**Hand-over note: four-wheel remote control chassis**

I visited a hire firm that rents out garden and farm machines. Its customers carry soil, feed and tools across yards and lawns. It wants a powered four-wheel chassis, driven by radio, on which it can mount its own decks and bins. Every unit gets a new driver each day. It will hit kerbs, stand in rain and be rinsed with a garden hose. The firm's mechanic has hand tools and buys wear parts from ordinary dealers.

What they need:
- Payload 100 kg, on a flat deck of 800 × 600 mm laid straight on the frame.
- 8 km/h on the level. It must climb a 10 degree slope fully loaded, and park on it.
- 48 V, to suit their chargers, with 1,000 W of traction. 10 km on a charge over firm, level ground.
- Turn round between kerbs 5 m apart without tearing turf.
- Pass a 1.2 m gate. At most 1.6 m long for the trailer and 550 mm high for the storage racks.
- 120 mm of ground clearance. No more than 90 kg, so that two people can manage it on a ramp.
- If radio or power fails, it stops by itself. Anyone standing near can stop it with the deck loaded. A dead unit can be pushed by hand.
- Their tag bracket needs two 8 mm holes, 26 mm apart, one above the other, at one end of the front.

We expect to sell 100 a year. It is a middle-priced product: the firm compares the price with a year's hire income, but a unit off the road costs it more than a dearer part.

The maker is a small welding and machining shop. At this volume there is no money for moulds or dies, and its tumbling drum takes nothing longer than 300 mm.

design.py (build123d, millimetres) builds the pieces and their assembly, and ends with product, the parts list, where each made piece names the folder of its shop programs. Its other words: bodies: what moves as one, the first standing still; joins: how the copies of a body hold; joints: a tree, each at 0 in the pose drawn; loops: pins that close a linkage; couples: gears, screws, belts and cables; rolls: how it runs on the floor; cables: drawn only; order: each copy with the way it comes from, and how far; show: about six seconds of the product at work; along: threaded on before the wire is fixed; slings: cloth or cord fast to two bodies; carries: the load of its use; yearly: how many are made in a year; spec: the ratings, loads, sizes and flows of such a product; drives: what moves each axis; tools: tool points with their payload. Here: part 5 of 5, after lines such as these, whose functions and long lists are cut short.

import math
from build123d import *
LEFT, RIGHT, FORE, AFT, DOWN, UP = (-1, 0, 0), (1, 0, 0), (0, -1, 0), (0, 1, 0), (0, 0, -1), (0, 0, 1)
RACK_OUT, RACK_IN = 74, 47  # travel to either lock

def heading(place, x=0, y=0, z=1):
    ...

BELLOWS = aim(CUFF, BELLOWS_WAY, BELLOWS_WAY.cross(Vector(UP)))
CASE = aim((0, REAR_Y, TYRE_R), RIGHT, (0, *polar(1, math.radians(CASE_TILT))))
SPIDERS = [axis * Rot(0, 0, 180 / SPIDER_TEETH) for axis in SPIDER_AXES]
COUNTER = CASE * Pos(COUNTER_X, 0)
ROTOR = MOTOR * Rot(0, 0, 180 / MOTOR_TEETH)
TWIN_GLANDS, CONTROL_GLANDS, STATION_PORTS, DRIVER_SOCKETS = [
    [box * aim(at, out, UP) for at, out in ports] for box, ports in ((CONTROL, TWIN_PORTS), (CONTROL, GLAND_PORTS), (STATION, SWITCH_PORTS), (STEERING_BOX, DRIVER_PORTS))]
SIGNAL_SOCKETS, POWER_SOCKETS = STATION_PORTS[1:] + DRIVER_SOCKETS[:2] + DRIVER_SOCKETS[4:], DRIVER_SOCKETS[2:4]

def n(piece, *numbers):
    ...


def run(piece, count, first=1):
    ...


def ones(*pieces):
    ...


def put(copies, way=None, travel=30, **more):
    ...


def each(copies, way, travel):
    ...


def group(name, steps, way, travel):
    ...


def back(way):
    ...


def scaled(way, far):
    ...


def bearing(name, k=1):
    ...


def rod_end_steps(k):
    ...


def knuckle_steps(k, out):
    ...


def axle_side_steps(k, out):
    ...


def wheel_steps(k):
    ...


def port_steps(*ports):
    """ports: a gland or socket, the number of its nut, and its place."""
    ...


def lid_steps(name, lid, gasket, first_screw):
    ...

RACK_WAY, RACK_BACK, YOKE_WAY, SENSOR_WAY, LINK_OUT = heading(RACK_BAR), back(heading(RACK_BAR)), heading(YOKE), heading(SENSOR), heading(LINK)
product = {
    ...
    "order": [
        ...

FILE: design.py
        put("Pedestal-1", UP, 20), put("Motor plate-1", UP, 20), put("Rack bracket-1", DOWN, 20), put("Rack plate-1", DOWN, 20), put("Gusset-1", RIGHT, 30),
        *group("bumper", [put("Bumper-1"), put("Bumper arm-1", LEFT, 20), put("Bumper arm-2", RIGHT, 20)], DOWN, 20),
        put(run("Axle post", 2), DOWN, 20), *group("beam", [put("Front beam-1"), put("Fork-1", LEFT, 20), put("Fork-2", RIGHT, 20)], DOWN, 20), put(run("Axle pad", 2), DOWN, 20),
        put("Tray-1", LEFT, 20), put("Terminal shelf-1", FORE, 20), put(ones("Driver shelf", "Switch panel", "Lever plate"), AFT, 20),
        *knuckle_steps(1, LEFT), *knuckle_steps(2, RIGHT),
        *group("cross rod", [put("Cross rod-1"), *rod_end_steps(2), *rod_end_steps(3)], DOWN, 50), put(n("Ball stud nut", 2, 3), UP, 20), put(n("Ball stud split pin", 2, 3), AFT, 25),
        *group("steering gear", [
            put("Rack housing-1"), put("Rack bush-1", RACK_BACK, 25), put("Pinion bush-1", UP, 65), put("Rack-1", RACK_BACK, 185),
            *group("pinion", [put("Steering pinion-1"), put(bearing("Pinion"), UP, 115), put("Pinion circlip-1", UP, 105)], UP, 65),
            put("Tower circlip-1", UP, 105), put("Pinion seal-1", UP, 100), put("Coupling key-1", RACK_WAY, 10),
            *each(ones("Yoke", "Yoke spring", "Yoke cover"), YOKE_WAY, 30), put(run("Yoke cover bolt", 2), YOKE_WAY, 20), *each(ones("Yoke adjuster", "Adjuster nut"), YOKE_WAY, 25),
            *each(ones("Centre switch", "Centre switch nut"), SENSOR_WAY, 35), *group("end cap", [put("End cap-1"), put("End cap clip-1", RACK_BACK, 15)], RACK_WAY, 20),
            put(ones("Inner joint socket", "Inner joint stud"), RACK_BACK, 20),
            {"group": "bellows", "steps": [put("Bellows-1"), put("Bellows clip-1", back(heading(BELLOWS)), 15), put("Link clip-1", heading(BELLOWS), 15)]}, put("@bellows", path=[scaled(RACK_BACK, 88), scaled(LINK_OUT, 140)]),
            *each(["Rod nut-3", "Drag link-1"], LINK_OUT, 35), *rod_end_steps(1)], DOWN, 130),
        put(run("Rack bolt", 3), DOWN, 45), put(run("Rack nut", 3), UP, 20), put("Ball stud nut-1", UP, 20), put("Ball stud split pin-1", AFT, 25),
        put("Coupling-1", UP, 70), put("Coupling screw-1", SENSOR_WAY, 90), put("Coupling disc-1", UP, 55),
        *group("steering motor", [put(ones("Steering motor", "Steering motor shaft")), put("Coupling key-2", SENSOR_WAY, 10), put("Coupling-2", DOWN, 20), put("Coupling screw-2", RACK_WAY, 20)], UP, 50),
        put(run("Steering motor screw", 4), UP, 130),
        put(ones("Terminal block", "Terminal lid"), UP, 20), put(run("Terminal screw", 2), UP, 30), put(run("Terminal nut", 2), DOWN, 15),
        *group("rear axle", [
            put("Right gearcase-1"),
            *group("gear set", [  # its bearings are pressed on by their inner rings, on the bench
                put("Differential cup-1"), put(bearing("Carrier", 1), LEFT, 15), put("Thrust washer-1", RIGHT, 50), put("Side gear-1", RIGHT, 55), put(run("Thrust pad", 2), RIGHT, 45), put(run("Spider gear", 2), RIGHT, 45),
                put("Cross pin-1", heading(SPIDERS[0]), 80), put("Lock pin-1", RIGHT, 35), put("Side gear-2", RIGHT, 20), put("Thrust washer-2", RIGHT, 15), put("Final gear-1", RIGHT, 15), put(run("Carrier screw", 8), RIGHT, 30), put(bearing("Carrier", 2), RIGHT, 15),
                *group("countershaft", [
                    put("Countershaft-1"), put("Counter key-1", heading(COUNTER, 1, 0, 0), 10), put("Counter wheel-1", RIGHT, 30), put(bearing("Counter", 1), LEFT, 15), put(bearing("Counter", 2), RIGHT, 15)], heading(CASE, 1, 0, 0), 40)], LEFT, 80),
            put(run("Case dowel", 2), LEFT, 15), put("Gasket-1", LEFT, 80), put("Left gearcase-1", LEFT, 80), put(run("Case screw", 9), LEFT, 40),
            *each(ones("Plug washer", "Breather"), heading(CASE, 0, 1, 0), 15), *each(["Plug washer-2", "Drain plug-1"], heading(CASE, 0, -1, 0), 15),
            *group("traction motor", [
                put(ones("Traction motor", "Traction motor rotor")), put("Brake key-1", heading(ROTOR, 1, 0, 0), 10), put("Motor seal-1", LEFT, 40),
                put(ones("Parking brake", "Parking brake disc", "Release lever"), RIGHT, 30), put(run("Parking brake screw", 3), RIGHT, 65)], RIGHT, 80),
            put(run("Traction motor screw", 3), RIGHT, 150),
            *axle_side_steps(1, LEFT), *axle_side_steps(2, RIGHT)], DOWN, 60),
        put(run("Saddle bolt", 8), UP, 30), put(run("Saddle nut", 8), DOWN, 20),
        *[step for k in (1, 2, 3, 4) for step in wheel_steps(k)],
        *group("driver box", [put("Driver box-1"), *port_steps(*zip(n("Signal socket", 4, 5) + run("Power socket", 2) + n("Signal socket", 6), (9, 10, 12, 13, 11), DRIVER_SOCKETS))], UP, 70),
        put("Stepper driver-1", UP, 65), put(run("Driver screw", 2), UP, 65), put(run("Driver nut", 2), DOWN, 15), *lid_steps("driver lid", "Driver lid-1", "Driver gasket-1", 9),
        put("Traction controller-1", UP, 60), put(run("Controller screw", 2), AFT, 70), put(ones("Hand brake", "Hand brake lever"), AFT, 20), put(run("Hand brake screw", 2), AFT, 50),
        put(["Enable plug-1", *run("Signal plug", 2)], UP, 40),
        put(ones("Front stop box", "Front stop button"), UP, 20), put(run("Front stop screw", 2), UP, 30),
        put(ones("Stop button", "Key switch", "Aerial"), UP, 20), put([*run("Contact block", 2), "Aerial nut-1"], DOWN, 20), put("Box gasket-2", DOWN, 50),
        *group("switch box", [
            put("Switch box-1"), *port_steps(*zip(n("Cable gland", 3) + run("Signal socket", 3), range(5, 9), STATION_PORTS)), put(ones("Receiver", "Interface board"), UP, 60), put(run("Board screw", 4), UP, 60)], DOWN, 60),
        put(run("Lid screw", 4, 5), UP, 20),
        put(run("Cable clip", 3), LEFT, 15), put(run("Clip screw", 3), LEFT, 20), put(run("Cable clip", 2, 4), AFT, 120), put(run("Clip screw", 2, 4), AFT, 120),
        *group("control box", [
            put("Control box-1"), *port_steps(*zip(run("Twin gland", 2) + run("Cable gland", 2), range(1, 5), TWIN_GLANDS + CONTROL_GLANDS)),
            put(ones("Fuse block", "Contactor", "Converter", "Precharge resistor"), UP, 45), put(run("Unit screw", 8), UP, 45)], UP, 90),
        put(run("Box screw", 2), UP, 45), put(run("Box nut", 2), DOWN, 15), *lid_steps("box lid", "Box lid-1", "Box gasket-1", 1),
        *[put(plug, heading(socket), 12) for plug, socket in zip(run("Lead plug", 6) + run("Power plug", 2), SIGNAL_SOCKETS + POWER_SOCKETS)],
        put(run("Foam pad", 2, 4), UP, 90), put("Battery-1", UP, 90), *group("hold-down", [put("Hold-down-1"), put("Foam pad-3", FORE, 10), put(run("Foam pad", 2), DOWN, 50)], UP, 90), put(run("Hold-down bolt", 2), UP, 60), put(run("Hold-down nut", 2), DOWN, 15), put("Battery plug-1", UP, 40),
    ],
    "show": [
        {"move": {"traction": 240}, "seconds": 1.4}, {"move": {"steering": -460, "differential": -40}, "seconds": 1.4}, {"move": {"steering": 295, "differential": 40}, "seconds": 1.8},
        {"move": {"steering": 0, "differential": 0, "traction": 0}, "seconds": 1.6},
    ],
    "spec": {
        "grams": 88000,
        "size": [1055, 1443, 462], "volts": 48, "watts": 1000,
        "work": [{"drive": "steering", "by": "motor", "out": "rack", "travel": RACK_OUT + RACK_IN, "newtons": 400, "rated": 4250}],
        "loads": [{"joint": "traction", "newton_metres": 140}],
    },
}
